Hand-over after the visit to a builder of machine tools

They need an AC servo motor for feed axes, driving a ball screw directly or through a belt. They would take 3,000 a year. It is a middle-priced product: they compare offers, but a failed axis stops a machine.

**Work:** 16 Nm lasting at standstill, 60 Nm for acceleration, 3,000 rpm, both directions. A belt may pull with 1,500 N at the middle of the shaft end.

**Their drive and control:**
- 300 V DC link, 41 A lasting and 150 A for a moment, block-commutated for six poles.
- The drive wants three rotor-position signals (15 V supply) and a three-phase tachogenerator signal of 3 V per 1,000 rpm. It stops when a 24 V temperature loop opens.
- The control counts an incremental encoder of 1,250 lines at 5 V.

**Machine side, fixed:**
- Pilot 130 j6, 3.5 mm high; four 14 mm holes on a 215 mm circle.
- Plain shaft end 32 k6 x 58 mm with an M12 centre thread. The hub seats on a 40 mm shoulder in the plane of the flange face.
- Power socket with 1 3/8-18 UNEF coupling thread, its cable leaving rearward. Two 12-pin M23 signal sockets.

**Room:** 540 mm behind the mounting face and 210 mm square. On one side the power connection may stand up to 165 mm from the axis. Mass up to 40 kg.

**Surroundings:** coolant and oil spray, IP65, air from 0 to 45 °C, no fan. Nobody will regrease it. Their fitters want to change a failed encoder without setting the commutation again.

The designer's answer:

**1. What the axis asks of the motor**

Three cases size it. Standing still at 16 Nm sets the heat, 60 Nm sets the magnets, and the belt pull loads the shaft and bearings. The drive fixes the torque constant: 16 Nm / 41 A = 0.39 Nm/A, and 60 Nm / 150 A = 0.40 Nm/A.

**2. Torque from 41 A**

The stack is 170 mm outside, 112 mm in the bore and 150 mm long. It has 36 slots and 18 coils of eight turns, so 48 turns a phase. With about 0.34 T in the gap the constant is 4 x 48 x 0.34 T x 0.15 m x 0.056 m = 0.55 Nm/A cold. At 3,000 rpm that makes 0.55 x 314 = 173 V, well under 300 V.

The magnets are Y40 ferrite with 0.44 T, 12 mm thick. Rare-earth magnets at 0.7 T in the gap would need only 150 x 0.34 / 0.7 = 73 mm of stack, but they cost several times as much, and the room doesn't call for a motor 77 mm shorter.

Six slots per pole would cog at every slot. The magnets therefore lie in three rows, each turned 3.33° from the last, which spreads one slot pitch. Skewing the stack would twist every slot and its liner.

**3. Holding the rotor together**

A magnet weighs 135 g and pulls outward with 0.135 kg x 0.049 m x 314² = 652 N at full speed. The 0.4 mm glass bandage carries 652 N / 1.05 rad = 620 N in 20 mm², or 31 MPa. It leaves 0.6 mm of air.

The core is a turned S355 sleeve, as its flux is steady. It is shrunk on the shaft (45 H7/s6) without a key. Aluminium end plates carry the bandage's edges and the balancing screws.

**4. Getting the heat out without a fan**

Two phases in series hold 54 m of 7.1 mm² copper: 0.0172 x 54 / 7.1 = 0.131 ohm. Hot, 16 Nm takes 36 A, and the loss is 36² x 0.131 x 1.4 = 240 W.

The housing is a finned 6063 extrusion, 280 mm long. A casting with 1° of draft in its bore would leave 2 x 280 x tan 1° = 10 mm of diameter to machine. The hot housing goes over the epoxy-wet stack and shrinks onto it, which closes the heat path. Its corner channels leave 12 mm from each mounting hole's centre to the wall, enough for an 18 mm M12 screw head.

**5. The belt pull**

The pull acts 53 mm in front of the front bearing's middle, and the bearings are 290 mm apart. The front bearing takes 1,500 x 343 / 290 = 1,770 N, the rear one 270 N.

The 40 mm hub shoulder gives the front bearing's bore: a 6208. With a rating of about 30 kN it lasts (30 / 1.77)³ = 4,900 million turns, some 27,000 h at 3,000 rpm. It is the fixed bearing. Fixing the rear one instead would let the shaft end creep, as the aluminium housing grows more than the steel shaft: (0.023 - 0.011) mm/m·K x 0.29 m x 60 K = 0.21 mm. The 6206 at the rear slides against a 300 N wave spring.

The C45 shaft has its highest nominal stress at the 32 mm step: 43.5 Nm of bending gives 14 MPa, and 60 Nm of torque 9 MPa. The circlip groove in front of the bearing sees 13 MPa, and even three times that for its notch is low for C45.

**6. Three kinds of feedback on one shaft**

A single sensor can't serve both the drive and the control, so they stand in a row behind the rear bearing.
- **Tachogenerator and commutation:** two six-pole magnet rings sit on one hub. One turns in a nine-tooth stator, the other past three Hall latches. The latches switch 30 electrical degrees before a tooth's middle, so each sector falls on the flat of one phase. The carrier holds both and is turned to time them, then clamped.
- **Encoder:** a bought 38 mm unit sits on its own adapter behind a bellows coupling. Inside the tacho's room it would save length, but changing it would open the timed parts.

**7. Coolant outside, wires inside**

A 40 x 55 x 7 lip seal guards the shaft, O-rings the six round joints, and flat gaskets the elbow and sockets. The power elbow faces rearward. The tacho socket lies 22.5° off the top, so its plug clears the power plug.

Power leads of 6 mm² run through the elbow and a grommet to loops behind the winding, so the socket can be drawn out for wiring. The earth lead ends on an M5 stud in the housing. No lead crosses a moving joint.

A class H aramid-polyimide laminate lines the slots and parts the phases. Three thermal switches in series, one on each phase, open at 145 °C. PET film would cost less, but it ages quickly above about 130 °C, before the switches open.

**Making, at 3,000 a year**
- Housing: extruded, sawn, bored, tapped, painted.
- Front shield: A356, gravity die-cast, because its 18 mm flange is thick for pressure casting.
- Rear shield, feedback housing and cover, encoder adapter, end cover, elbow: A380, pressure die-cast with draft, machined only at joints, seats and holes.
- Laminations: M400-50A, 0.5 mm, progressive die, insulating coat.
- Slot liners, wedges, phase barriers, head sleeves, elbow gasket: steel-rule dies.
- Shaft: turned, seal track hardened, journals ground in one holding.
- Core, end plates, tacho hub and carrier: turned. Tacho bobbins: moulded PA6-GF30.
- Hall board: etched and populated FR4. Rating plate: laser-cut aluminium, painted.
- Bought: bearings, seals, magnets, encoder, coupling, sockets, springs, screws.

**Assembly**
1. Stack, line, wind and varnish the stator; drop the hot housing over it.
2. Fit earth stud, grommet and elbow; wire the power socket and lace the loops while both ends are open.
3. Build, magnetise and balance the rotor; press it into the front bearing and shield.
4. Guide the rotor into the stator; fit the wave spring and rear shield.
5. Fit the tacho rotor and stator, time, clamp, set the trimmers.
6. Fit the feedback housing and cover with four M5 x 80 screws, then coupling, adapter and encoder. Tighten the rear coupling clamp through the access hole, then plug it.
7. Fit the end cover with six cone-point screws.

For an encoder change only the end cover and access plug come off, then the encoder's three clamps are taken off and its coupling screw is loosened.

**Check against the brief**
- 16 Nm at 41 A: met by calculation. Cold it gives 0.55 x 41 = 22.5 Nm. Ferrite loses 0.2 % per K, so with magnets as hot as the housing, at 115 °C, it gives 22.5 x 0.81 = 18 Nm, and 16 Nm takes 36 A. A 130 mm stack with cheaper 0.40 T magnets would save about 3 kg, but it would give only 14.3 Nm hot.
- 60 Nm at 150 A: met by calculation, with 82 Nm cold and 82 x 0.81 = 66 Nm with magnets at 115 °C. The shorter stack with 0.40 T magnets would give 52 Nm hot. A ninth turn would help it, but the peak field under its slot mouths would already be an estimated 245 kA/m with eight, against a knee of 258 at 0 °C.
- 3,000 rpm both ways: met, with 173 V of the 300 V. The bandage has 31 MPa from speed and some 70 MPa from its hot aluminium end plates, and hoop-wound glass holds several hundred.
- Belt pull 1,500 N: met by calculation, with 14 MPa in the shaft and some 27,000 h for the front bearing. Three times the step's bending and torsion for its notch make 63 MPa together, against a fatigue strength of about 250 MPa.
- 0 °C air: to be tested. Y40 has a coercivity of 340 kA/m against the weaker magnets' 310, so its knee lies at an estimated 258 x 340 / 310 = 283 kA/m. The peak current brings the field to at most 245 x 0.44 / 0.40 = 270 kA/m, which comes within an estimated 13 kA/m of it. Field and knee must be worked out before release.
- 45 °C air without a fan: to be tested, and the largest risk. The housing's 0.275 m² alone would run 240 / (10 x 0.275) = 87 K over the air, so shields and machine must take a good share. At 115 °C the housing sheds 10 x 0.275 x 70 = 190 W of the 240 W. Question to the buyer: may the machine take up to 50 W? The encoder is rated for 100 °C, so its temperature has to be worked out too. The JST PH plugs on the Hall board bear only 85 °C and must give way to a hotter-rated type.
- Drive and control signals: met by layout, but the tacho voltage stays open. Its coils make about 3 x 220 x 2 x 0.18 T x 0.01 m x 2.16 m/s = 5 V per 1,000 rpm, set to 3 V on each motor. With the magnet ring at 115 °C that falls to 3 x 0.81 = 2.4 V, so the Hall board needs temperature compensation, which isn't in the model yet.
- Machine interfaces and sockets: met, except that the 40 mm shoulder seats the hub on a flat of only 38.2 mm, as its edge carries the shaft seal's lead-in. The buyer must say whether the hub can use it; if not, the lead-in must shrink.
- Room: met, with 507 mm behind the face, 190 mm square and 149 mm to the top of the power connection.
- Mass: an estimated 39 kg, so the first motor must be weighed. Two M8 threads take lifting eyes.
- IP65: to be tested.
- No regreasing: the bearings are sealed; grease life at an estimated 115 °C is to be worked out and tested.
- Encoder change without new timing: met.
- Cost: not costed.

**Heat waits for the buyer's answer**

The buyer's answer on heat holds up the release. If the machine can't take the 50 W, up to 50 / (10 x 70) = 0.07 m² more cooling surface has to be worked out, which the model that follows doesn't have.

design.py (build123d, millimetres) builds the pieces and their assembly, and ends with product, the parts list, where each made piece names the folder of its shop programs. Its other words: bodies: what moves as one, the first standing still; joins: how the copies of a body hold; joints: a tree, each at 0 in the pose drawn; cables: drawn only; order: each copy with the way it comes from, and how far; show: about six seconds of the product at work; stands: false if it is held, hung or bolted down; mounted: what a wall, door or bench holds; part_of: the larger machine; in_place: wound, tied or threaded where it sits; carries: the load of its use; yearly: how many are made in a year; spec: the ratings, loads, sizes and flows of such a product; drives: what moves each axis; tolerances: datums, sizes and fits that matter, by piece. Part 1 of 3:

FILE: design.py
"""Brushless AC servo motor, frame 112, length B: 16 Nm, 3000 rpm, with tachogenerator and mounted encoder.

Round pieces are built along their own z, which points to the rear of the motor; their own y points up.
Names that end in _X are stations along the motor, measured backward from the flange face.
Sections and contours are lists of (radius, z) or (radius, z, corner radius).
"""
from math import asin, cos, degrees, hypot, radians, sin, tan

from build123d import *


# General
STOCK, CHILL_STOCK = 0.6, 1.2  # left where pressure and gravity die castings are machined
DRAFT = 1.5
PLAY = 0.04  # taken off the diameter of every spigot
LEAD = 0.5  # lead-in chamfer
SEAL_LEAD, SEAL_LEAD_ANGLE = 2.5, 20  # lead-in of what enters an O-ring or a lip
SEAL_LEAD_H = round(SEAL_LEAD * tan(radians(SEAL_LEAD_ANGLE)), 1)
DOWEL_D = 3  # ISO 2338
CLEAR = {2.5: 2.9, 3: 3.4, 5: 5.5, 8: 9}  # clearance holes
PITCH = {2.5: 0.45, 3: 0.5, 4: 0.7, 5: 0.8, 6: 1, 8: 1.25, 12: 1.75}
BIG_CORD, BIG_GLAND, BIG_GLAND_W = 2, 1.55, 2.7  # O-ring cord, gland depth and width
CORD, GLAND, GLAND_W = 1.5, 1.15, 2.1
GASKET_T, GASKET_GAP = 1, 0.85  # free and squeezed

# Flange, after IEC 60072: the 130 j6 pilot of FF165 with the four holes of FF215
FLANGE, FLANGE_T, CORNER_CUT = 190, 18, 21
AXIS_Z = FLANGE / 2
PILOT_D, PILOT_H = 130, 3.5
MOUNT_PCD, MOUNT_D = 215, 14
TIE_HOLES = [(sx * 56.5, sy * 77) for sx, sy in ((1, 1), (-1, 1), (-1, -1), (1, -1))]  # M8 shield screws
TIE_BORE_D, TIE_BORE_H = 14, 9
TIE_TAP = 22
SPIGOT_H = 8

# Housing
HOUSING_X, HOUSING_L = FLANGE_T, 280
BLOCK_W, CHANNEL_R = 128, 10
GROOVES = [(35.5, 41, 5), (46, 52, 7), (55, 61, 10)]  # from, to, depth; on both sides of each face
SIDE_GROOVE_H = 5  # leaves a wall beside the lifting threads
FIN_TIP_R = 1.2
FRONT_REGISTER_D, STATOR_D = 168, 170
LIFT_HOLES = [(-83, 76), (83, 184)]  # across, station
LIFT_SPOT_D, LIFT_SPOT_H, LIFT_TAP = 20, 0.3, 16
LEAD_HOLE_D, LEAD_HOLE_X, GROMMET_BORE, GROMMET_L = 14, 268.5, 12, 10.3  # under the elbow
EARTH_X, NUT_H, EARTH_WASHER_T = 282, 4.7, 1.6  # an M5 stud through the wall under the elbow; the lug lies inside, between two nuts
PLATE_L, PLATE_W, PLATE_T, PLATE_X, PLATE_Y = 75, 39, 0.5, 67, 6.5
STUD_HOLES = [(-35.5, 0), (35.5, 0)]  # the rating plate's drive studs, from its middle
STUD_D, STUD_L, STUD_CLEAR_D, STUD_HOLE_H = 1.6, 5, 2, 5.5  # ISO 8746

# Stator: 36 slots, six poles
STACK_X, STACK_L, STATOR_SHEET = 67, 150, 0.5
STATOR_SHEETS = round(STACK_L / STATOR_SHEET)
STACK_D = STATOR_D - 0.06  # epoxy fills this gap at 120 C, so the cooling housing shrinks onto it by 0.2
STATOR_BORE, SLOTS, POLES = 112, 36, 6
SLOT_PITCH = 360 / SLOTS
SLOT_MOUTH, SLOT_LIP, SLOT_TOP, SLOT_FLOOR, SLOT_FLOOR_W, SLOT_R = 2.6, 57, 58, 76, 9.7, 2
WELD_NOTCHES, WELD_NOTCH_D = 6, 4
LINER_T, LINER_OVER, LINER_EDGE = 0.3, 3, 58.3
LINER_PLAY = 0.12  # on each side, for the stagger of the stacked sheets; varnish fills it
WEDGE_T, WEDGE_BACK, WEDGE_BEND_R, WEDGE_LAP = 0.3, 57.8, 0.4, 4  # a cap whose legs lie inside the liner's
COIL_SPAN = 5 * SLOT_PITCH
HEAD_RISE, HEAD_H = 18, 15
BARRIER_T, BARRIER_OVER, BARRIER_LAP = 0.25, 3, 12  # it stands over both edges of the heads, and its ends lap by so many degrees
TIER_GAP = 2 * BARRIER_T + 0.1
HEAD_BORE, HEAD_W = 114, {"V": 8.6, "W": 8.9, "U": 6.9}  # each phase has its own tier of winding heads, from the inside out
HEAD_R = {phase: HEAD_BORE / 2 + sum(list(HEAD_W.values())[:k]) + k * TIER_GAP for k, phase in enumerate(HEAD_W)}
NECK_BACK, NECK_FRONT = 4.9, {"V": (8, 4.2), "W": (4.3, 4.3), "U": (4.2, 7.1)}  # degrees from its slot that a leg fills at the tier's inner and outer face
FIRST_SLOT = {"U": 0, "W": 2, "V": 4}
HEAD_END_X = STACK_X + STACK_L + HEAD_RISE + BARRIER_OVER + HEAD_H
SWITCH_TURNS = {phase: first * SLOT_PITCH + COIL_SPAN / 2 + 2 * 360 / POLES for phase, first in FIRST_SLOT.items()}  # a thermal switch on the third coil of each phase

# Rotor
CORE_D, CORE_SEAT_D, CORE_FIT = 86, 45, 0.06  # a solid sleeve, as it carries a steady flux; H7/s6, shrunk on at 200 C
CORE_SPIGOT_D, CORE_SPIGOT_H = 56, 4
CORE_X, CORE_L = STACK_X - CORE_SPIGOT_H, STACK_L + 2 * CORE_SPIGOT_H
MAGNET_T, MAGNET_ARC, MAGNET_ROWS, BANDAGE_T, BANDAGE_OVER = 12, 54, 3, 0.4, 10
MAGNET_L = STACK_L / MAGNET_ROWS - 0.3
SKEW_STEP = SLOT_PITCH / MAGNET_ROWS  # the skew of one slot pitch lies in the magnet rows
ROTOR_D = CORE_D + 2 * MAGNET_T
END_PLATE_T, PLATE_SCREW_PCD, PLATE_SCREW_TAP = 14, 70, 13
BALANCE_PCD, BALANCE_HOLES, BALANCE_TAP = 94, 12, 10  # M6, in the free face of each end plate

# Bearings (bore, outside, width, ball) and their neighbours
FRONT_BEARING, FRONT_BEARING_X = (40, 80, 18, 12), 15
REAR_BEARING, REAR_BEARING_X = (30, 62, 16, 9.5), 306
SEAL_X, SEAL_D, SEAL_W = 2, 55, 7  # seal and boss stand behind the shaft's shoulder, clear of the hub that seats there
SHIM_T, SHIM_D = 0.5, 50
WAVE_D, WAVE_BORE, WAVE_T, WAVE_H = 61, 49, 0.5, 3
SEAL_STOP_D = SEAL_D - 2  # the shaft's shim and its opened circlip go in through it
BORE_CLIP_D, BORE_CLIP_T, BORE_GROOVE_W = 83.5, 2.5, 2.65  # DIN 472
SHAFT_CLIP_D, SHAFT_CLIP_T, SHAFT_GROOVE_W = 37.5, 1.75, 1.85  # DIN 471
BORE_CLIP_X = FRONT_BEARING_X + FRONT_BEARING[2] + SHIM_T
SHAFT_CLIP_X = FRONT_BEARING_X - SHIM_T - SHAFT_CLIP_T

# Rear shield
REAR_X = HOUSING_X + HOUSING_L
REAR_PLATE_D, REAR_PLATE_T, EAR_R, EAR_T, EAR_BLEND = 186, 7, 9, 9, 5
NECK_D, NECK_L, GUSSETS, GUSSET_R = 126, 26, 24, 91
REGISTER_D, REGISTER_H, COVER_SPIGOT_H = 117, 4, 6
REAR_FACE = NECK_L + REGISTER_H
LONG_SCREW_PCD, LONG_SCREW_TURN, LONG_SCREW_TAP = 102, 22.5, 14
LOCK_WASHER_T = 2
RING_DOWEL_R, RING_DOWEL_TURN, RING_DOWEL_L, RING_DOWEL_IN = 54, 337.5, 12, 5  # clocks the feedback housing

# Tachogenerator and Hall board
CARRIER_X, CARRIER_D, CARRIER_L, CARRIER_PILOT_D, CARRIER_PILOT_H = REAR_X + REAR_FACE, 82, 32, 63, 3
CLAMP_LIP, CLAMP_GROOVE_W, CLAMP_GROOVE_H, CLAMP_H, CLAMP_REACH = 2.5, 3, 2.5, 4, 3.5
CARRIER_CLAMP_PCD, CARRIER_CLAMP_TURN, CLAMP_TAP = CARRIER_D + 2 * CLAMP_REACH, 7.5, 7.5
TACHO_X, TACHO_L, TACHO_SHEET, TACHO_D, TACHO_BORE = 339, 10, 0.5, 68, 41.2
TACHO_SHEETS = round(TACHO_L / TACHO_SHEET)
TACHO_TEETH, TACHO_TOOTH_W, TACHO_YOKE_R, TACHO_SHOE_R, TACHO_MOUTH = 9, 5, 30.5, 22.5, 2.5
TACHO_KEY_TURN, TACHO_KEY_H, TACHO_KEY_L = 80, 1.2, 8  # a dowel in the carrier's wall runs in a notch behind one tooth
TACHO_KEY_HOLE_D = DOWEL_D - 0.02  # reamed under size, as only its grip holds this dowel
BOBBIN_T, BOBBIN_PLAY, BOBBIN_END, BOBBIN_CHEEK, TACHO_COIL_BUILD = 0.8, 0.1, 1.5, 2.4, 2
HUB_X, HUB_L, HUB_BORE, HUB_D, HUB_COLLAR_D, HUB_COLLAR = 336, 37, 20, 34, 38, (14, 25)
MAGNET_RING_D, MAGNET_RING_L = 40, 12
HUB_SCREW_Z, FLAT_H = sum(HUB_COLLAR) / 2, 0.5
BOARD_X, BOARD_D, BOARD_BORE, BOARD_T, BOARD_PCD, BOARD_HOLE_D, BOARD_TAP = CARRIER_X + CARRIER_L, 83, 42, 1.6, 75, 3.2, 8
BOARD_SCREW_TURN, BOARD_NOTCH_TURN, BOARD_NOTCH_R, BOARD_NOTCH_W = 0, 160, 27, 4
PLUG_R, PLUG_H, SIGNAL_PLUG_TURN, TACHO_PLUG_TURN = 30, 8, 67.5, 197
HALL_R, HALL_LEAD = 23.2, 30 / (POLES / 2)  # each latch switches 30 electrical degrees before the middle of a tooth, so every sector lies on the flat of one phase
HALL_TURNS = [tooth * 360 / TACHO_TEETH - HALL_LEAD for tooth in (7, 8, 9)]  # 120 electrical degrees apart

# Feedback housing and cover
FEEDBACK_X, FEEDBACK_L = REAR_X + NECK_L, 40
PAD, PAD_R, PAD_SEAT_R, PAD_TURN, PAD_APART = 29, 64, 63.4, 67.5, 45  # the socket is on the first pad
PAD_INNER_R, PAD_INNER = 54.5, 26
COVER_X, COVER_L, COVER_RIM_D, COVER_D, COVER_END_D = FEEDBACK_X + FEEDBACK_L, 37, 124, 121, 118
COVER_BORE, COVER_SINK_D, COVER_SINK_H = 86, 10, 6.5
SEAL_WASHER_T = 1

# Encoder adapter and end cover
ADAPTER_X, ADAPTER_L, ADAPTER_FLANGE_D, ADAPTER_FLANGE_T = COVER_X + COVER_L, 40, 116, 6
ADAPTER_D, ADAPTER_END_D, ADAPTER_FIN_R, FINS = 89, 87, 51.5, 12
ADAPTER_PCD, ADAPTER_TAP, FLUTE_R = 98, 11.5, 6.5
NOSE_D, NOSE_L, NOSE_SEAL_D, NOSE_PILOT_L = 76, 9, 75, 5.4  # the O-ring is smaller than the pilot and passes the tapped holes freely
ACCESS_X, ACCESS_TURN, ACCESS_R, ACCESS_SPOT_D = 433, 15, 42, 12
END_X, END_L, COLLAR_D, COLLAR_L, COLLAR_END_D, COLLAR_END = ADAPTER_X + ADAPTER_L, 66, 88, 6.5, 84, 12.5
END_D, END_TIP_D, END_TURN = 64, 57, 112.5
END_BOSS_W, END_FIN_FROM, END_SEAT_R, END_SEAT_FROM, END_SOCKET_Z, SHORT_FIN_PITCH = 26, 33, 33, 36, 50.5, 8
COLLAR_SCREW_Z, COLLAR_SCREW_L = 3.5, 6
DIMPLE_D, DIMPLE_SHIFT = 3.6, 0.2  # the set screws' cones bear on the rear flanks of six countersinks and draw the cover home
COLLAR_SCREW_TURNS = [first + 120 * k for first in (-14, -54) for k in range(3)]  # from the socket

# Encoder and coupling
ENCODER_X, ENCODER_D, ENCODER_L, ENCODER_PILOT_D, ENCODER_SHAFT_D, ENCODER_SHAFT_L = END_X + NOSE_L, 38, 32, 30, 6, 20
ENCODER_PLUG_R, ENCODER_PLUG_TURN = 14, END_TURN + 60
ENCODER_PLUG_WAYS = 8  # supply, ground, and A, B and index with their inverses
ENCODER_CLAMP_PCD = ENCODER_D + 2 * CLAMP_REACH
COUPLING_D, COUPLING_L, COUPLING_HUB, STUB_D = 25, 28, 8, 10
COUPLING_X = ACCESS_X + COUPLING_HUB / 2 - COUPLING_L
PINCH_OFFSET, PINCH_SEAT, PINCH_SLIT = 8.5, 2.5, 1  # the clamp screw of each hub
ROTOR_TURN = round(ACCESS_TURN - degrees(asin(PINCH_OFFSET / ACCESS_R)), 1)  # the rear clamp screw lies in line with the access hole
ACCESS_SEAT = round(ACCESS_R * cos(radians(ACCESS_TURN - ROTOR_TURN)))

# Signal sockets: M23 x 1 with a 25.4 flange
SOCKET_FLANGE, SOCKET_FLANGE_T, SOCKET_PITCH, SOCKET_H, SOCKET_HOLE_D, SOCKET_TAP, SOCKET_BACK = 25.4, 2.5, 19.8, 19, 20, 5.5, 9

# Power elbow and its socket: coupling thread 1 3/8-18 UNEF and hole pattern of MIL-DTL-5015 shell 22, on a narrow flange
ELBOW_X, ELBOW_BASE, ELBOW_BASE_T, ELBOW_PITCH, ELBOW_TAP = 274, 40, 3, 32, 7
ELBOW_W, ELBOW_AXIS, ELBOW_NECK, ELBOW_FACE, SCALLOP_R, POCKET_R, POCKET_H = 36, 34, 22, 28, 6, 4.5, 21.5
ELBOW_ROOM_D, ELBOW_BORE_D = 28, 30
ELBOW_RIM_D = 32  # stands inside the gasket, bare metal on bare metal: it earths the elbow and limits the squeeze
POWER_FLANGE, POWER_FLANGE_T, POWER_PITCH, POWER_D, POWER_L, POWER_TAP = 38, 2.5, 31.75, 34.9, 21, 5.5
POWER_THREAD = 25.4 / 18
POWER_BACK, POWER_PIN = 15, 5.5
ELBOW_Z = FLANGE + GASKET_GAP

# Shaft: 32 k6 x 58 end
SHAFT_END_D, SHAFT_END_L, SHAFT_TAP = 32, 58, 28  # DIN 332 D M12 with a plain countersink
K_FIT = 0.01  # k5 in the bearings, k6 at the end
SHAFT_STEPS = [(SHAFT_END_D + K_FIT, 0), (FRONT_BEARING[0] + K_FIT, FRONT_BEARING_X + FRONT_BEARING[2]), (48, 50), (52, CORE_X),
               (CORE_SEAT_D + CORE_FIT, CORE_X + CORE_L), (38, REAR_BEARING_X), (REAR_BEARING[0] + K_FIT, 323), (25, HUB_X),
               (HUB_BORE - PLAY, HUB_X + HUB_L + 1), (14, COUPLING_X), (STUB_D - PLAY / 2, COUPLING_X + COUPLING_HUB)]
HUB_FLAT_X, HUB_FLAT_L = HUB_X + HUB_SCREW_Z, 10


# ---------------------------------------------------------------- helpers

def polar(radius, angle):
    return radius * cos(radians(angle)), radius * sin(radians(angle))


def ring_of(pcd, count, first=0):
    return [polar(pcd / 2, first + 360 * k / count) for k in range(count)]


def square_of(pitch):
    return [(sx * pitch / 2, sy * pitch / 2) for sx, sy in ((1, 1), (-1, 1), (-1, -1), (1, -1))]


def turned(points, angle):
    c, s = polar(1, angle)
    return [(p[0] * c - p[1] * s, p[0] * s + p[1] * c, *p[2:]) for p in points]


def mirrored(half):
    """A whole outline from its half above the x axis."""
    return [(p[0], -p[1], *p[2:]) for p in half] + half[::-1]


def outline(points, plane=Plane.XZ):
    """A sketch through the points; a third number rounds that corner."""
    area = sum(a[0] * b[1] - b[0] * a[1] for a, b in zip(points, points[1:] + points[:1]))
    with BuildSketch(plane) as sketch:
        Polygon(*[p[:2] for p in (points if area > 0 else points[::-1])], align=None)
        for radius in sorted({p[2] for p in points if len(p) > 2}):
            corners = [p for p in points if p[2:] == (radius,)]
            fillet([v for v in sketch.vertices() if any(hypot(v.X - p[0], v.Y - p[1]) < 1e-4 for p in corners)], radius)
    return sketch.sketch


def outside(contour, end):
    """What the lathe takes off outside a contour, as far as z = end."""
    return outline(contour + [(contour[-1][0], end), (contour[0][0], end)])


def inside(contour):
    """What the lathe takes out of a bore."""
    return outline(contour + [(0, contour[-1][1]), (0, contour[0][1])])


def rib(foot, tip):
    """A drafted radial rib between two levels (z, inner radius, outer radius, width)."""
    with BuildPart() as part:
        for z, inner, outer, width in (foot, tip):
            with BuildSketch(Plane.XY.offset(z)):
                with Locations(((inner + outer) / 2, 0)):
                    Rectangle(outer - inner, width)
        loft(ruled=True)
    return part.part


def wall_boss(at, radius, wall, foot, tip):
    """A drafted boss on the x axis that is tied to a wall further out."""
    with BuildPart() as part:
        extrude(outline(mirrored([(wall, radius), (at - radius, radius, radius - 0.5)]), Plane.XY.offset(foot)), amount=tip - foot, taper=DRAFT)
    return part.part


def tied_boss(at, radius, wall, foot, tip):
    """A drafted round boss on the x axis that a rib ties to a wall further out."""
    with BuildPart() as part:
        with BuildSketch(Plane.XY.offset(tip)):
            with Locations((at, 0)):
                Circle(radius)
                Rectangle(wall - at, 0.8 * radius, align=(Align.MIN, Align.CENTER))
        extrude(amount=foot - tip, taper=-DRAFT)
    return part.part


def core_pin(diameter, depth):
    """The tapered hole that a die's pin leaves, going down from z = 0."""
    with BuildPart() as part:
        Cone(diameter / 2 - depth * tan(radians(DRAFT)), diameter / 2, depth, align=(Align.CENTER, Align.CENTER, Align.MAX))
    return part.part


def tap_drill_depth(size, depth):
    return depth + 2 * PITCH[size]


def tapped(size, depth):
    """A blind tapped hole that goes down from z = 0."""
    core, bottom = (size - PITCH[size]) / 2, tap_drill_depth(size, depth)
    with BuildPart() as part:
        revolve(outline([(0, 0), (size / 2, 0), (size / 2, -depth), (core, -depth), (core, -bottom), (0, -bottom - core * tan(radians(20)))]), Axis.Z)
    return part.part


def facing(angle, radius, z):
    """A plane on the side of a round piece; its normal points outward and its x along the axis."""
    return Plane(origin=(*polar(radius, angle), z), x_dir=(0, 0, 1), z_dir=(*polar(1, angle), 0))


def register(diameter, face, way, depth, gland=GLAND, gland_w=GLAND_W):
    """A bore for a spigot, with an O-ring gland in its mouth; way is the direction into the piece."""
    r = diameter / 2
    return [(r + gland + 0.3, face), (r + gland, face + way * 0.3), (r + gland, face + way * gland_w), (r + 0.3, face + way * gland_w),
            (r, face + way * (gland_w + 0.3)), (r, face + way * depth)]


def spigot(diameter, face, height, inner, outer, sealed=False):
    """A spigot that stands on a face, from its tip outward; one that enters an O-ring has the long lead-in."""
    r, tip = (diameter - PLAY) / 2, face + height
    across, along = (SEAL_LEAD_H, SEAL_LEAD) if sealed else (LEAD, LEAD)
    return [(inner, tip), (r - across, tip), (r, tip - along * height / abs(height)), (r, face), (outer, face)]


# ---------------------------------------------------------------- housing

def housing_face(grooves):
    half = [(BLOCK_W / 2, BLOCK_W / 2, CHANNEL_R), (BLOCK_W / 2, AXIS_Z, FIN_TIP_R)]
    for start, end, depth in grooves[::-1]:
        half += [(end, AXIS_Z, FIN_TIP_R), (end, AXIS_Z - depth, 1.5), (start, AXIS_Z - depth, 1.5), (start, AXIS_Z, FIN_TIP_R)]
    return half + [(-x, y, r) for x, y, r in half[:0:-1]]


def housing_outline():
    top, side = housing_face(GROOVES), housing_face([(start, end, SIDE_GROOVE_H) for start, end, _ in GROOVES])
    return [p for k, face in enumerate((top, side, top, side)) for p in turned(face, 90 * k)]


STATOR_STOP = STACK_X - HOUSING_X
HOUSING_FRONT_BORE = register(FRONT_REGISTER_D, 0, 1, SPIGOT_H, BIG_GLAND, BIG_GLAND_W)
HOUSING_BORE = register(STATOR_D, HOUSING_L, -1, HOUSING_L - STATOR_STOP, BIG_GLAND, BIG_GLAND_W) + [(FRONT_REGISTER_D / 2, STATOR_STOP), (FRONT_REGISTER_D / 2, 0)]


def make_housing():
    with BuildPart() as part:
        extrude(outline(housing_outline(), Plane.XY), amount=HOUSING_L)
        revolve(inside(HOUSING_BORE), Axis.Z, mode=Mode.SUBTRACT)
        revolve(inside(HOUSING_FRONT_BORE), Axis.Z, mode=Mode.SUBTRACT)
        for end in (Plane.XY.offset(HOUSING_L), Plane.YX):
            with Locations(*[Plane((x, y, end.origin.Z), z_dir=end.z_dir) for x, y in TIE_HOLES]):
                add(tapped(8, TIE_TAP), mode=Mode.SUBTRACT)
        # lifting threads in the two upper ledges
        with Locations(*[Plane((across, BLOCK_W / 2 - LIFT_SPOT_H, x - HOUSING_X), z_dir=(0, 1, 0)) for across, x in LIFT_HOLES]):
            Cylinder(LIFT_SPOT_D / 2, 5, align=(Align.CENTER, Align.CENTER, Align.MIN), mode=Mode.SUBTRACT)
            add(tapped(8, LIFT_TAP), mode=Mode.SUBTRACT)
        # lead hole, earth thread and fixing threads under the power elbow
        with Locations(facing(90, AXIS_Z, LEAD_HOLE_X - HOUSING_X)):
            Hole(LEAD_HOLE_D / 2, 20)
        with Locations(facing(90, AXIS_Z, EARTH_X - HOUSING_X)):
            Hole(5 / 2, 20)
        with Locations(facing(90, AXIS_Z, ELBOW_X - HOUSING_X)):
            with Locations(*square_of(ELBOW_PITCH)):
                add(tapped(3, ELBOW_TAP), mode=Mode.SUBTRACT)
        with Locations(facing(90, AXIS_Z, PLATE_X - HOUSING_X) * Pos(0, PLATE_Y)):
            with Locations(*STUD_HOLES):
                Hole(STUD_D / 2, STUD_HOLE_H)
    return part.part


def make_rating_plate():
    with BuildPart() as part:
        with BuildSketch():
            RectangleRounded(PLATE_L, PLATE_W, 1)
            with Locations(*STUD_HOLES):
                Circle(STUD_CLEAR_D / 2, mode=Mode.SUBTRACT)
        extrude(amount=PLATE_T)
    return part.part


def make_drive_stud():
    """Its head stands on z = 0; the shank is drawn round over the ridges of its three grooves"""
    ridges = STUD_D / 2 + 0.05
    with BuildPart() as part:
        revolve(outline([(0, -STUD_L), (ridges - 0.2, -STUD_L), (ridges, 0.8 - STUD_L), (ridges, 0), (1.5, 0), (1.5, 1.2, 1.1), (0, 1.2)]), Axis.Z)
    return part.part


# ---------------------------------------------------------------- front shield

FRONT_HUB_END = 40
FRONT_PILOT = spigot(PILOT_D + PLAY, 0, -PILOT_H, 57, 123)
FRONT_SEAL_BORE = [(33, SEAL_X), (SEAL_D / 2 + LEAD, SEAL_X), (SEAL_D / 2, SEAL_X + 1), (SEAL_D / 2, SEAL_X + SEAL_W),
                   (SEAL_STOP_D / 2, SEAL_X + SEAL_W), (SEAL_STOP_D / 2, SEAL_X + SEAL_W + 3)]
FRONT_SPIGOT = spigot(FRONT_REGISTER_D, FLANGE_T, SPIGOT_H, 77, 123, sealed=True)
FRONT_BEARING_BORE = [(FRONT_BEARING[1] / 2 + 1, FRONT_HUB_END), (FRONT_BEARING[1] / 2, FRONT_HUB_END - 1), (FRONT_BEARING[1] / 2, FRONT_BEARING_X), (33.5, FRONT_BEARING_X)]
MOUNT_HOLES = ring_of(MOUNT_PCD, 4, 45)


def front_shield_casting():
    front, rear = -CHILL_STOCK, FLANGE_T + CHILL_STOCK
    boss, ledge, seat = SEAL_X - CHILL_STOCK, SEAL_X + SEAL_W - CHILL_STOCK, FRONT_BEARING_X + CHILL_STOCK
    seal, stop = SEAL_D / 2 - CHILL_STOCK, SEAL_STOP_D / 2 - CHILL_STOCK
    with BuildPart() as part:
        with BuildSketch(Plane.XY.offset(rear)) as flange:
            Rectangle(FLANGE, FLANGE)
            chamfer(flange.vertices(), CORNER_CUT)
            fillet(flange.vertices(), 3)
        extrude(amount=front - rear, taper=1)
        Cylinder(81, 3 * FLANGE_T, mode=Mode.SUBTRACT)
        # pilot, recessed web, seal boss, bearing hub and spigot
        revolve(outline([(82, front), (66.3, front), (66.1, front - PILOT_H), (59, front - PILOT_H), (58.4, 5, 2), (32.3, 5, 2), (32, boss),
                         (seal + 0.1, boss), (seal - 0.2, ledge), (stop - 0.2, ledge), (stop, 11.5), (34.6, 11.5), (35, seat), (38.4, seat), (39.1, FRONT_HUB_END),
                         (45.6, FRONT_HUB_END, 1), (46.6, 13, 2), (59, 13, 3), (67, 8, 3), (78, 8, 2), (79, rear + SPIGOT_H),
                         (85.1, rear + SPIGOT_H), (85.4, rear), (82, rear)]), Axis.Z)
        with PolarLocations(0, 8):
            add(rib((6, 30, 61, 4.8), (SEAL_X + 0.5, 30, 61, 4)))
        with PolarLocations(0, 8, 22.5):
            add(rib((7, 43, 81, 5), (17.5, 43, 81, 4)))
        with BuildSketch(Plane.XY.offset(front)):
            with Locations(*MOUNT_HOLES):
                Circle(MOUNT_D / 2 - 1)  # cored leads
        extrude(amount=rear - front, taper=2, mode=Mode.SUBTRACT)
    return part.part


def make_front_shield():
    with BuildPart() as part:
        add(front_shield_casting())
        revolve(outside(FRONT_PILOT, -10), Axis.Z, mode=Mode.SUBTRACT)
        revolve(outside(FRONT_SPIGOT, 30), Axis.Z, mode=Mode.SUBTRACT)
        revolve(inside([(FRONT_SEAL_BORE[0][0], 0)] + FRONT_SEAL_BORE), Axis.Z, mode=Mode.SUBTRACT)
        revolve(inside(FRONT_BEARING_BORE), Axis.Z, mode=Mode.SUBTRACT)
        with Locations((0, 0, BORE_CLIP_X + BORE_CLIP_T)):
            Cylinder(BORE_CLIP_D / 2, BORE_GROOVE_W, align=(Align.CENTER, Align.CENTER, Align.MAX), mode=Mode.SUBTRACT)
        with Locations(*MOUNT_HOLES):
            Hole(MOUNT_D / 2)
        with Locations(*[Plane((x, y, 0), z_dir=(0, 0, -1)) for x, y in TIE_HOLES]):
            CounterBoreHole(CLEAR[8] / 2, TIE_BORE_D / 2, TIE_BORE_H)
    return part.part


# ---------------------------------------------------------------- rear shield

REAR_HUB_END = 5
SPRING_SEAT = REAR_BEARING_X + REAR_BEARING[2] + WAVE_H - REAR_X
REAR_SEAT_R = REAR_BEARING[1] / 2 + 0.01  # the outer ring slides
REAR_SPIGOT = spigot(STATOR_D, 0, -SPIGOT_H, 78, 106, sealed=True)
REAR_BEARING_BORE = [(REAR_SEAT_R + 1, REAR_HUB_END), (REAR_SEAT_R, REAR_HUB_END + 1), (REAR_SEAT_R, SPRING_SEAT), (13, SPRING_SEAT)]
REAR_REGISTERS = spigot(CARRIER_PILOT_D, REAR_FACE, CARRIER_PILOT_H, 13, 0)[:-1] + spigot(REGISTER_D, NECK_L, REGISTER_H, 0, 65)[1:]
LONG_SCREWS = ring_of(LONG_SCREW_PCD, 4, LONG_SCREW_TURN)
CARRIER_CLAMPS = ring_of(CARRIER_CLAMP_PCD, 3, CARRIER_CLAMP_TURN)
RING_DOWEL = polar(RING_DOWEL_R, RING_DOWEL_TURN)


def rear_shield_casting():
    neck, top = NECK_L + STOCK, REAR_FACE + STOCK
    with BuildPart() as part:
        revolve(outline([(REAR_PLATE_D / 2 - 4, -STOCK), (REAR_PLATE_D / 2 - 4, REAR_PLATE_T), (NECK_D / 2 + 0.2, REAR_PLATE_T, 2), (NECK_D / 2 - 0.3, neck),
                         (59.1, neck), (59, top), (32.1, top), (32, top + CARRIER_PILOT_H), (14, top + CARRIER_PILOT_H), (14.4, SPRING_SEAT - STOCK),
                         (30, SPRING_SEAT - STOCK), (30.7, REAR_HUB_END), (36.5, REAR_HUB_END, 1), (37.3, 25, 2), (57.5, 25, 2), (58.5, 1, 2), (79, 1, 1.5),
                         (79.6, -SPIGOT_H - STOCK), (85.4, -SPIGOT_H - STOCK), (85.6, -STOCK)]), Axis.Z)
        # the plate's rim with its ears, which blend into it
        with BuildPart():
            with BuildSketch(Plane.XY.offset(-STOCK)) as rim:
                Circle(REAR_PLATE_D / 2)
                with Locations(*TIE_HOLES):
                    Circle(EAR_R)
                fillet([v for v in rim.vertices() if abs(v.Y) > 1 and hypot(v.X, v.Y) < REAR_PLATE_D / 2 + 1], EAR_BLEND)
            plate = extrude(amount=REAR_PLATE_T + STOCK, taper=2)
            fillet(plate.edges().group_by(Axis.Z)[-1], 1)
            Cylinder(REAR_PLATE_D / 2 - 5, 3 * REAR_PLATE_T, mode=Mode.SUBTRACT)
        with BuildSketch(Plane.XY.offset(EAR_T)):
            with Locations(*TIE_HOLES):
                Circle(EAR_R - 0.6)
        extrude(amount=-4, taper=-2)
        with PolarLocations(0, GUSSETS):
            add(rib((REAR_PLATE_T - 0.5, 60, GUSSET_R, 4.6), (NECK_L - 0.5, 60, NECK_D / 2 - 0.6, 3.4)))
        # ribs and screw bosses round the bearing hub
        with PolarLocations(0, 6, CARRIER_CLAMP_TURN):
            add(rib((26, 34, 60, 4.4), (9, 34, 60, 3.2)))
        with PolarLocations(0, 4, LONG_SCREW_TURN):
            add(tied_boss(LONG_SCREW_PCD / 2, 5, 59.5, 26, REAR_FACE - LONG_SCREW_TAP))
        with PolarLocations(0, 1, RING_DOWEL_TURN):
            add(wall_boss(RING_DOWEL_R, 3.5, 59.5, 26, 22))
        with BuildSketch(Plane.XY.offset(26)):
            with Locations(*CARRIER_CLAMPS):
                Circle(4)
        extrude(amount=-8, taper=2 * DRAFT)
        with Locations(*[(x, y, top) for x, y in LONG_SCREWS]):
            add(core_pin(4, LONG_SCREW_TAP + STOCK), mode=Mode.SUBTRACT)
        with Locations(*[(x, y, EAR_T) for x, y in TIE_HOLES]):
            add(core_pin(CLEAR[8] - 0.5, EAR_T + STOCK), mode=Mode.SUBTRACT)
    return part.part


def make_rear_shield():
    with BuildPart() as part:
        add(rear_shield_casting())
        revolve(outside(REAR_SPIGOT, -15), Axis.Z, mode=Mode.SUBTRACT)
        revolve(outside(REAR_REGISTERS, 40), Axis.Z, mode=Mode.SUBTRACT)
        revolve(inside(REAR_BEARING_BORE), Axis.Z, mode=Mode.SUBTRACT)
        with Locations(*[(x, y, EAR_T) for x, y in TIE_HOLES]):
            Hole(CLEAR[8] / 2, EAR_T)
        with Locations(*[(x, y, REAR_FACE) for x, y in LONG_SCREWS]):
            Hole(5 / 2, LONG_SCREW_TAP)
        with Locations(*[(x, y, REAR_FACE) for x, y in CARRIER_CLAMPS]):
            add(tapped(3, CLAMP_TAP), mode=Mode.SUBTRACT)
        with Locations((*RING_DOWEL, REAR_FACE)):
            Hole(DOWEL_D / 2, RING_DOWEL_IN)
    return part.part


# ---------------------------------------------------------------- feedback housing and cover

FEEDBACK_MID = FEEDBACK_L / 2
FEEDBACK_BORES = [[(64, face)] + register(REGISTER_D, face, way, depth) + [(56.5, face + way * depth)] for face, way, depth in ((0, 1, REGISTER_H + 1), (FEEDBACK_L, -1, COVER_SPIGOT_H + 0.5))]
DOWEL_LUG_TURN, DOWEL_LUG_Z, DOWEL_HOLE_D, DOWEL_HOLE_H = RING_DOWEL_TURN - PAD_TURN, 5.5, 3.2, 7


def pad(inner, outer, width, length):
    """A pad that is drafted both ways from the parting line."""
    lean = length / 2 * tan(radians(DRAFT))
    with BuildPart() as part:
        for z, less in ((FEEDBACK_MID - length / 2, lean), (FEEDBACK_MID, 0), (FEEDBACK_MID + length / 2, lean)):
            with BuildSketch(Plane.XY.offset(z)):
                with Locations(((inner + outer) / 2, 0)):
                    Rectangle(outer - inner - 2 * less, width - 2 * less)
        loft(ruled=True)
    return part.part


def feedback_housing_casting():
    """The socket's pad lies on the x axis."""
    with BuildPart() as part:
        revolve(outline([(NECK_D / 2 - 0.5, -STOCK), (NECK_D / 2, FEEDBACK_MID), (NECK_D / 2 - 0.5, FEEDBACK_L + STOCK),
                         (58.1, FEEDBACK_L + STOCK), (57.3, FEEDBACK_MID), (58.1, -STOCK)]), Axis.Z)
        with PolarLocations(0, 2, 0, PAD_APART, endpoint=True):
            add(pad(PAD_R - 5, PAD_R, PAD, PAD))
        add(pad(PAD_INNER_R, PAD_INNER_R + 6, PAD - 2, PAD_INNER))  # backs the socket's threads
        with PolarLocations(0, 1, DOWEL_LUG_TURN):
            add(rib((FEEDBACK_MID, RING_DOWEL_R - 4, 60, 8), (DOWEL_LUG_Z, RING_DOWEL_R - 3.5, 60, 7)))  # takes the rear shield's dowel
    return part.part


def make_feedback_housing():
    with BuildPart() as part:
        add(feedback_housing_casting())
        for contour, end in zip(FEEDBACK_BORES, (-2, FEEDBACK_L + 2)):
            revolve(inside([(contour[0][0], end)] + contour), Axis.Z, mode=Mode.SUBTRACT)
        with Locations(facing(0, PAD_SEAT_R, FEEDBACK_MID)):
            Box(PAD + 2, PAD + 2, 3, align=(Align.CENTER, Align.CENTER, Align.MIN), mode=Mode.SUBTRACT)
            Cylinder(SOCKET_HOLE_D / 2, 30, mode=Mode.SUBTRACT)
            with Locations(*square_of(SOCKET_PITCH)):
                add(tapped(2.5, SOCKET_TAP), mode=Mode.SUBTRACT)
        with Locations(Plane((*polar(RING_DOWEL_R, DOWEL_LUG_TURN), DOWEL_LUG_Z), z_dir=(0, 0, -1))):
            CounterSinkHole(DOWEL_HOLE_D / 2, DOWEL_HOLE_D / 2 + LEAD, DOWEL_HOLE_H, 90)
    return part.part


COVER_SPIGOT = spigot(REGISTER_D, 0, -COVER_SPIGOT_H, 54, 63, sealed=True)
COVER_END_BORE = [(61, COVER_L)] + register(COVER_BORE, COVER_L, -1, 7)
ADAPTER_SCREWS = ring_of(ADAPTER_PCD, 4, 45)


def feedback_cover_casting():
    with BuildPart() as part:
        revolve(outline([(COVER_RIM_D / 2, -STOCK), (COVER_RIM_D / 2 - 0.15, 4.5, 1), (COVER_D / 2, 6, 1), (COVER_END_D / 2, COVER_L + STOCK),
                         (42.3, COVER_L + STOCK), (42.6, 32), (54.5, 32, 2), (55.7, -COVER_SPIGOT_H - STOCK), (58.9, -COVER_SPIGOT_H - STOCK), (59.1, -STOCK)]), Axis.Z)
        # screw bosses
        with PolarLocations(0, 4, 45):
            add(wall_boss(ADAPTER_PCD / 2, 5.5, 57, 33, 20))
        with PolarLocations(0, 4, LONG_SCREW_TURN):
            add(wall_boss(LONG_SCREW_PCD / 2, 7, 57, 33, 26))
        with Locations(*[(x, y, COVER_L + STOCK) for x, y in LONG_SCREWS]):
            add(core_pin(COVER_SINK_D - 0.5, COVER_SINK_H), mode=Mode.SUBTRACT)
        with Locations(*[(x, y, COVER_L + STOCK) for x, y in ADAPTER_SCREWS]):
            add(core_pin(3.8, ADAPTER_TAP + 1.5), mode=Mode.SUBTRACT)
    return part.part


def make_feedback_cover():
    with BuildPart() as part:
        add(feedback_cover_casting())
        revolve(outside(COVER_SPIGOT, -10), Axis.Z, mode=Mode.SUBTRACT)
        revolve(inside([(61, COVER_L + 2)] + COVER_END_BORE), Axis.Z, mode=Mode.SUBTRACT)
        with Locations(*[(x, y, COVER_L) for x, y in LONG_SCREWS]):
            CounterBoreHole(CLEAR[5] / 2, COVER_SINK_D / 2, COVER_SINK_H)
        with Locations(*[(x, y, COVER_L) for x, y in ADAPTER_SCREWS]):
            add(tapped(5, ADAPTER_TAP), mode=Mode.SUBTRACT)
    return part.part


# ---------------------------------------------------------------- encoder adapter and end cover

NOSE_END = ADAPTER_L + NOSE_L
NOSE_R, NOSE_SEAL_R = (NOSE_D - PLAY) / 2, (NOSE_SEAL_D - PLAY) / 2
NOSE_GLAND_R = NOSE_SEAL_R - GLAND
ADAPTER_SPIGOT = spigot(COVER_BORE, 0, -COVER_SPIGOT_H, 38, 59, sealed=True)
ADAPTER_NOSE = [(14, NOSE_END), (NOSE_GLAND_R - 0.3, NOSE_END), (NOSE_GLAND_R, NOSE_END - 0.3), (NOSE_GLAND_R, NOSE_END - GLAND_W), (NOSE_SEAL_R, NOSE_END - GLAND_W),
                (NOSE_SEAL_R, ADAPTER_L + NOSE_PILOT_L + LEAD), (NOSE_R, ADAPTER_L + NOSE_PILOT_L), (NOSE_R, ADAPTER_L), (46, ADAPTER_L)]
ADAPTER_BORE = [(ENCODER_PILOT_D / 2 + LEAD, NOSE_END), (ENCODER_PILOT_D / 2, NOSE_END - LEAD), (ENCODER_PILOT_D / 2, NOSE_END - 7)]
ENCODER_CLAMPS = ring_of(ENCODER_CLAMP_PCD, 3, END_TURN + 60)
DIMPLE_Z, DIMPLE_DRILL, DIMPLE_H = ADAPTER_L + COLLAR_SCREW_Z - DIMPLE_SHIFT, 1.5, 2


def encoder_adapter_casting():
    shoulder, top = ADAPTER_L + STOCK, NOSE_END + STOCK
    with BuildPart() as part:
        revolve(outline([(ADAPTER_FLANGE_D / 2, -STOCK), (ADAPTER_FLANGE_D / 2 - 0.2, ADAPTER_FLANGE_T, 1), (ADAPTER_D / 2, ADAPTER_FLANGE_T), (ADAPTER_END_D / 2, shoulder),
                         (38.7, shoulder), (38.4, top), (14.3, top), (14.6, 43.5), (32.6, 43.5, 1.5), (33.1, 35.5, 1.5), (38.7, 35.5, 1.5),
                         (39.9, -COVER_SPIGOT_H - STOCK), (43.4, -COVER_SPIGOT_H - STOCK), (43.6, -STOCK)]), Axis.Z)
        with BuildSketch(Plane.XY.offset(ADAPTER_FLANGE_T)):
            with Locations(*ADAPTER_SCREWS):
                Circle(FLUTE_R)
        extrude(amount=ADAPTER_L, taper=-1, mode=Mode.SUBTRACT)
        with PolarLocations(0, FINS):
            add(rib((ADAPTER_FLANGE_T - 0.5, 42, ADAPTER_FIN_R, 3), (shoulder, 42, COLLAR_D / 2, 1.7)))
        with Locations(Rot(0, 0, ROTOR_TURN) * Pos(0, PINCH_OFFSET)):
            add(wall_boss(38.5, 6, 39.8, 36.5, 26))  # carries the access plug's thread
    return part.part


def make_encoder_adapter():
    with BuildPart() as part:
        add(encoder_adapter_casting())
        revolve(outside(ADAPTER_SPIGOT, -10), Axis.Z, mode=Mode.SUBTRACT)
        revolve(outside(ADAPTER_NOSE, NOSE_END + 2), Axis.Z, mode=Mode.SUBTRACT)
        revolve(inside(ADAPTER_BORE), Axis.Z, mode=Mode.SUBTRACT)
        with Locations(*[(x, y, ADAPTER_FLANGE_T / 2) for x, y in ADAPTER_SCREWS]):
            Cylinder(CLEAR[5] / 2, ADAPTER_FLANGE_T + 1, mode=Mode.SUBTRACT)
        with Locations(*[(x, y, NOSE_END) for x, y in ENCODER_CLAMPS]):
            Hole(3 / 2, 7)
        with Locations(Rot(0, 0, ROTOR_TURN) * Pos(0, PINCH_OFFSET) * Location(facing(0, ACCESS_SEAT + 5, ACCESS_X - ADAPTER_X))):
            CounterBoreHole(6 / 2, ACCESS_SPOT_D / 2, 5, 17)
        with Locations(*[facing(END_TURN + turn, NOSE_R, DIMPLE_Z) for turn in COLLAR_SCREW_TURNS]):
            Cone(0, DIMPLE_D / 2, DIMPLE_D / 2, align=(Align.CENTER, Align.CENTER, Align.MAX), mode=Mode.SUBTRACT)
            Hole(DIMPLE_DRILL / 2, DIMPLE_H)
    return part.part


END_BORE = [(45, 0), (NOSE_D / 2 + LEAD, 0), (NOSE_D / 2, 1), (NOSE_D / 2, NOSE_PILOT_L + 0.3), (NOSE_SEAL_D / 2, NOSE_PILOT_L + 1.4),
            (NOSE_SEAL_D / 2, NOSE_L + 0.1), (27.5, NOSE_L + 0.1)]


def end_cover_casting():
    """The socket's boss lies on the x axis."""
    root = COLLAR_END - 0.5
    with BuildPart() as part:
        revolve(outline([(COLLAR_D / 2, -STOCK), (COLLAR_D / 2 - 0.3, COLLAR_L), (COLLAR_END_D / 2, COLLAR_END), (END_D / 2, COLLAR_END, 1),
                         (END_TIP_D / 2, END_L, 4), (0, END_L), (0, -STOCK)]), Axis.Z)
        with PolarLocations(0, FINS - 1, END_FIN_FROM, 360 - 2 * END_FIN_FROM, endpoint=True):
            add(rib((root, 26, COLLAR_END_D / 2 - 0.1, 3.4), (END_L - 4.5, 26, END_TIP_D / 2 + 0.5, 1.5)))
        add(rib((root, 18, END_SEAT_R + 1.4, END_BOSS_W + 1.2), (END_L - 0.5, 18, END_SEAT_R + 0.5, END_BOSS_W)))
        with GridLocations(0, SHORT_FIN_PITCH, 1, 3):
            add(rib((root, 32, COLLAR_END_D / 2 - 1.2, 2.8), (31, 32, END_SEAT_R + 0.9, 1.6)))
        revolve(outline([(0, -STOCK), (37.5, -STOCK), (37, NOSE_L - STOCK), (28.8, NOSE_L - STOCK, 1), (25.3, END_L - 3.5, 1.5), (0, END_L - 3.5)]), Axis.Z, mode=Mode.SUBTRACT)
    return part.part


def make_end_cover():
    with BuildPart() as part:
        add(end_cover_casting())
        revolve(inside([(45, -2)] + END_BORE), Axis.Z, mode=Mode.SUBTRACT)
        with Locations(facing(0, END_SEAT_R, END_SEAT_FROM)):
            Box(END_L, END_BOSS_W + 2, 3, align=(Align.MIN, Align.CENTER, Align.MIN), mode=Mode.SUBTRACT)
        with Locations(facing(0, END_SEAT_R, END_SOCKET_Z)):
            Cylinder(SOCKET_HOLE_D / 2, 24, mode=Mode.SUBTRACT)
            with Locations(*square_of(SOCKET_PITCH)):
                add(tapped(2.5, SOCKET_TAP), mode=Mode.SUBTRACT)
        with Locations(*[facing(turn, COLLAR_D / 2, COLLAR_SCREW_Z) for turn in COLLAR_SCREW_TURNS]):
            Cylinder(4 / 2, 16, mode=Mode.SUBTRACT)
    return part.part


# ---------------------------------------------------------------- power elbow

def elbow_block():
    """The elbow's outside; z is up, x points to the rear and the die parts at y = 0."""
    half, top, screw = ELBOW_W / 2, ELBOW_AXIS + ELBOW_W / 2, ELBOW_PITCH / 2
    low, high = ELBOW_AXIS - POWER_FLANGE / 2, ELBOW_AXIS + POWER_FLANGE / 2
    rear, lean = ELBOW_BASE / 2 - 0.5, tan(radians(0.6))
    with BuildPart() as part:
        extrude(outline([(-half, 1), (rear, 1), (rear, low + 1), (ELBOW_NECK + 1, low + 1), (ELBOW_NECK + 1, top), (-half, top)]), amount=half, taper=1, both=True)
        fillet(part.edges().filter_by(lambda e: e.center().Z > top - 1 and abs(e.center().Y) > 1 and e.center().X < ELBOW_NECK), 1.5)
        # scallops over the front screws, pockets over the rear ones
        for side in (1, -1):
            scallop = [(-half - 1, screw - SCALLOP_R), (SCALLOP_R - screw, screw - SCALLOP_R, SCALLOP_R - 0.5), (SCALLOP_R - screw + 0.3, half + 1), (-half - 1, half + 1)]
            extrude(outline([(x, side * y, *r) for x, y, *r in scallop], Plane.XY), amount=top + 1, mode=Mode.SUBTRACT)
            pocket = [(screw - POCKET_R, -5), (ELBOW_FACE, -5), (ELBOW_FACE, POCKET_H), (screw - POCKET_R, POCKET_H, 2)]
            extrude(outline(pocket, Plane.XZ.offset(side * (screw - POCKET_R))), amount=side * 9, taper=-1, mode=Mode.SUBTRACT)
        # foot and socket flange
        with BuildPart() as foot:
            with BuildSketch(Plane.XY.offset(ELBOW_BASE_T + 1)):
                RectangleRounded(ELBOW_BASE, ELBOW_BASE, 4)
            extrude(amount=-ELBOW_BASE_T - 1 - STOCK, taper=DRAFT)
            roof = [(-2 * screw, -2), (2 * screw, -2), (2 * screw, ELBOW_BASE_T - screw * lean), (0, ELBOW_BASE_T + screw * lean), (-2 * screw, ELBOW_BASE_T - screw * lean)]
            extrude(outline(roof, Plane.YZ), amount=ELBOW_BASE, both=True, mode=Mode.INTERSECT)
        extrude(outline([(ELBOW_NECK - 0.3, low - 0.3), (ELBOW_FACE + STOCK + 0.3, low - 0.3), (ELBOW_FACE + STOCK + 0.3, high + 0.3), (ELBOW_NECK - 0.3, high + 0.3)]),
                amount=POWER_FLANGE / 2, taper=1, both=True)
        with BuildSketch(Plane.XY.offset(-STOCK)):
            Circle(ELBOW_RIM_D / 2 + STOCK)
        extrude(amount=-GASKET_GAP, taper=2 * DRAFT)
    return part.part


def elbow_room():
    with BuildPart() as part:
        top = ELBOW_AXIS + ELBOW_W / 2 - 3.5
        revolve(outline([(0, -STOCK - GASKET_GAP), (ELBOW_ROOM_D / 2, -STOCK - GASKET_GAP), (ELBOW_ROOM_D / 2 - 1.1, top, 1.5), (0, top)]), Axis.Z)
    return part.part


def elbow_bore():
    with BuildPart() as part:
        with BuildSketch(Plane.YZ.offset(ELBOW_FACE + 1)):
            with Locations((0, ELBOW_AXIS)):
                Circle(ELBOW_BORE_D / 2)
        extrude(amount=4 - ELBOW_FACE, taper=DRAFT)
    return part.part


def power_elbow_casting():
    with BuildPart() as part:
        add(elbow_block())
        add([elbow_room(), elbow_bore()], mode=Mode.SUBTRACT)
    return part.part


def make_power_elbow():
    face = Plane((ELBOW_FACE, 0, ELBOW_AXIS), x_dir=(0, 1, 0), z_dir=(1, 0, 0))
    with BuildPart() as part:
        add(power_elbow_casting())
        split(bisect_by=Plane.XY.offset(-GASKET_GAP))
        with BuildSketch():
            Circle(ELBOW_BASE)
            Circle(ELBOW_RIM_D / 2, mode=Mode.SUBTRACT)
        extrude(amount=-GASKET_GAP, mode=Mode.SUBTRACT)
        split(bisect_by=face, keep=Keep.BOTTOM)
        with Locations(*square_of(ELBOW_PITCH)):
            Hole(CLEAR[3] / 2, ELBOW_BASE_T + 1)
        with Locations(face):
            with Locations(*square_of(POWER_PITCH)):
                add(tapped(3, POWER_TAP), mode=Mode.SUBTRACT)
    return part.part


def make_gasket(side, corner, bore, pitch, hole):
    with BuildPart() as part:
        with BuildSketch():
            RectangleRounded(side, side, corner)
            Circle(bore / 2, mode=Mode.SUBTRACT)
            with GridLocations(pitch, pitch, 2, 2):
                Circle(hole / 2, mode=Mode.SUBTRACT)
        extrude(amount=GASKET_T)
    return part.part


ELBOW_GASKET = (ELBOW_BASE + 2, 5, ELBOW_RIM_D + 1, ELBOW_PITCH, CLEAR[3])


def make_elbow_gasket():
    return make_gasket(*ELBOW_GASKET)


# ---------------------------------------------------------------- stator

def slot_half(radius, inset=0):
    """Half the width of a slot, whose flanks leave parallel teeth."""
    return SLOT_FLOOR_W / 2 - (SLOT_FLOOR - radius) * tan(radians(SLOT_PITCH / 2)) - inset / cos(radians(SLOT_PITCH / 2))

SLOT_OUTLINE = mirrored([(STATOR_BORE / 2 - 1, SLOT_MOUTH / 2), (SLOT_LIP, SLOT_MOUTH / 2), (SLOT_TOP, slot_half(SLOT_TOP), 0.5), (SLOT_FLOOR, slot_half(SLOT_FLOOR), SLOT_R)])
WELD_SPOTS = ring_of(STATOR_D + 1, WELD_NOTCHES, SLOT_PITCH / 2)


def make_stator_lamination():
    with BuildPart() as part:
        with BuildSketch():
            Circle(STACK_D / 2)
            Circle(STATOR_BORE / 2, mode=Mode.SUBTRACT)
            with PolarLocations(0, SLOTS):
                add(outline(SLOT_OUTLINE, Plane.XY), mode=Mode.SUBTRACT)
            with Locations(*WELD_SPOTS):
                Circle(WELD_NOTCH_D / 2, mode=Mode.SUBTRACT)
        extrude(amount=STATOR_SHEET)
    return part.part


LINER_L = STACK_L + 2 * LINER_OVER
LINED = LINER_PLAY + LINER_T
CAPPED, WEDGE_EDGE = LINED + WEDGE_T, LINER_EDGE + WEDGE_LAP


def on_flank(radius, inset, *corner):
    return radius, slot_half(radius, inset), *corner


def slot_corner(inset):
    return on_flank(SLOT_FLOOR - inset, inset, SLOT_R - inset)


def make_slot_liner():
    with BuildPart() as part:
        extrude(outline(mirrored([slot_corner(LINER_PLAY), on_flank(LINER_EDGE, LINER_PLAY), on_flank(LINER_EDGE, LINED), slot_corner(LINED)]), Plane.XY), amount=LINER_L)
    return part.part


WEDGE_INSIDE = on_flank(WEDGE_BACK + WEDGE_T, CAPPED, WEDGE_BEND_R)


def make_slot_wedge():
    with BuildPart() as part:
        extrude(outline(mirrored([on_flank(WEDGE_BACK, LINED, WEDGE_BEND_R + WEDGE_T), on_flank(WEDGE_EDGE, LINED), on_flank(WEDGE_EDGE, CAPPED), WEDGE_INSIDE]), Plane.XY), amount=LINER_L)
    return part.part


def make_coil(phase):
    """Eight turns of nine 1 mm wires, drawn as their envelope; z = 0 is the middle of the stack.

    The 72 wires take 84 mm2 as laid: the lined slot has 122 mm2, and leg and head have 100 mm2 or more everywhere.
    """
    inner, outer = HEAD_R[phase], HEAD_R[phase] + HEAD_W[phase]
    straight, rise = STACK_L / 2 + LINER_OVER + 1, STACK_L / 2 + HEAD_RISE
    foot, top = rise + BARRIER_OVER, rise + BARRIER_OVER + HEAD_H
    in_slot = mirrored([WEDGE_INSIDE, on_flank(WEDGE_EDGE + 0.1, CAPPED), on_flank(WEDGE_EDGE + 0.5, LINED), slot_corner(LINED)])
    at_cuff = mirrored([WEDGE_INSIDE[:2], slot_corner(LINED)[:2]])
    with BuildSketch(Plane.XY.offset(rise)) as neck:
        with BuildLine():
            near, far = [CenterArc((0, 0), radius, -NECK_BACK, NECK_BACK + front) for radius, front in zip((inner, outer), NECK_FRONT[phase])]
            Line(near @ 0, far @ 0)
            Line(near @ 1, far @ 1)
        make_face()
    with BuildPart() as head:
        revolve(outline([(inner, foot), (outer, foot), (outer, top), (inner, top)]), Axis.Z, COIL_SPAN / 2 + NECK_BACK)
        fillet(head.edges().filter_by(GeomType.LINE).group_by(Axis.Z)[-1].sort_by(Axis.Y)[0], 8)
    with BuildPart() as half:
        extrude(outline(in_slot, Plane.XY), amount=straight)
        loft([outline(at_cuff, Plane.XY.offset(straight)), neck.sketch], ruled=True)
        extrude(neck.sketch, amount=BARRIER_OVER, dir=(0, 0, 1))
        add(head.part, rotation=(0, 0, -NECK_BACK))
    with BuildPart() as part:
        add(half.part)
        mirror(about=Plane((0, 0, 0), z_dir=(*polar(1, COIL_SPAN / 2 + 90), 0)))
        mirror(about=Plane.XY)
    return part.part


BARRIER_H, BARRIER_STEP = HEAD_H + 2 * BARRIER_OVER, BARRIER_T + 0.05


def make_barrier(phase):
    """A film round this phase's heads: three quarters of a turn lie on them, and a short flat lifts the rest over the start."""
    inner = HEAD_R[phase] + HEAD_W[phase]
    section = outline([(inner, 0), (inner + BARRIER_T, 0), (inner + BARRIER_T, BARRIER_H), (inner, BARRIER_H)])
    with BuildPart() as part:
        revolve(section, Axis.Z, 270)
        with Locations((0, -inner)):
            Box(BARRIER_STEP, BARRIER_T, BARRIER_H, align=(Align.MIN, Align.MAX, Align.MIN))
        with Locations((BARRIER_STEP, 0)):
            add(revolve(section, Axis.Z, 90 + BARRIER_LAP, mode=Mode.PRIVATE), rotation=(0, 0, 270))
    return part.part


def make_inner_phase_barrier():
    return make_barrier("V")


def make_outer_phase_barrier():
    return make_barrier("W")


def make_head_sleeve():
    """Between the outer heads and the housing."""
    return make_barrier("U")


SWITCH_T = 4


def make_thermal_switch():
    with BuildPart() as part:
        with BuildSketch():
            SlotOverall(12, 6)
        extrude(amount=SWITCH_T)
    return part.part


LUG_T, LUG_REACH, LUG_BARREL, LUG_BARREL_D = 1, 7.5, 8, 5.8


def make_earth_lug():
    with BuildPart() as part:
        with BuildSketch():
            Circle(9 / 2)
            Rectangle(LUG_REACH + 2, LUG_BARREL_D - 1, align=(Align.MIN, Align.CENTER))
            Circle(5.3 / 2, mode=Mode.SUBTRACT)
        extrude(amount=LUG_T)
        with BuildSketch(Plane.YZ.offset(LUG_REACH)):
            with Locations((0, LUG_BARREL_D / 2 + 0.2)):
                Circle(LUG_BARREL_D / 2)
        extrude(amount=LUG_BARREL)
    return part.part


def make_grommet():
    """Its collar stands on z = 0, and its bead catches under the wall."""
    bore, seat = GROMMET_BORE / 2, LEAD_HOLE_D / 2 + 0.1
    with BuildPart() as part:
        revolve(outline([(bore, 1.5, 0.7), (seat + 0.9, 1.5), (seat + 0.9, 0), (seat, 0), (seat, -GROMMET_L), (seat + 0.5, -GROMMET_L), (seat - 0.3, -GROMMET_L - 1.5),
                         (bore, -GROMMET_L - 1.5, 0.5)]), Axis.Z)
    return part.part


# ---------------------------------------------------------------- shaft and rotor

def shaft_contour():
    """From the drive end to the encoder end; each step is chamfered where it faces an end, and seal and core have long lead-ins."""
    points, start = [], -SHAFT_END_L
    sizes = [0] + [d for d, _ in SHAFT_STEPS] + [0]
    for before, (d, end), after in zip(sizes, SHAFT_STEPS, sizes[2:]):
        r, edge = d / 2, 1 if end == 0 else LEAD
        across, along = (SEAL_LEAD_H, SEAL_LEAD) if start in (0, CORE_X) else (edge, edge)
        points += [(r - across, start), (r, start + along)] if d > before else [(r, start)]
        points += [(r, end - along), (r - across, end)] if d > after else [(r, end)]
        start = end
    return points


def make_shaft():
    with BuildPart() as part:
        revolve(inside(shaft_contour()), Axis.Z)
        groove_end = SHAFT_CLIP_X + SHAFT_GROOVE_W
        revolve(outline([(SHAFT_CLIP_D / 2, SHAFT_CLIP_X), (SHAFT_CLIP_D, SHAFT_CLIP_X), (SHAFT_CLIP_D, groove_end), (SHAFT_CLIP_D / 2, groove_end)]), Axis.Z, mode=Mode.SUBTRACT)
        with Locations(facing(0, HUB_BORE / 2 - FLAT_H, HUB_FLAT_X)):
            Box(HUB_FLAT_L, HUB_BORE, 2, align=(Align.CENTER, Align.CENTER, Align.MIN), mode=Mode.SUBTRACT)
        with Locations(Plane((0, 0, -SHAFT_END_L), z_dir=(0, 0, -1))):
            add(tapped(12, SHAFT_TAP), mode=Mode.SUBTRACT)
            Cone(5, 8, 3, align=(Align.CENTER, Align.CENTER, Align.MAX), mode=Mode.SUBTRACT)
    return part.part


PLATE_SCREWS, BALANCE_SPOTS = ring_of(PLATE_SCREW_PCD, 4, 45), ring_of(BALANCE_PCD, BALANCE_HOLES)
CORE_FRONT = spigot(CORE_SPIGOT_D, 0, -CORE_SPIGOT_H, CORE_SEAT_D / 2 + 1, CORE_D / 2)
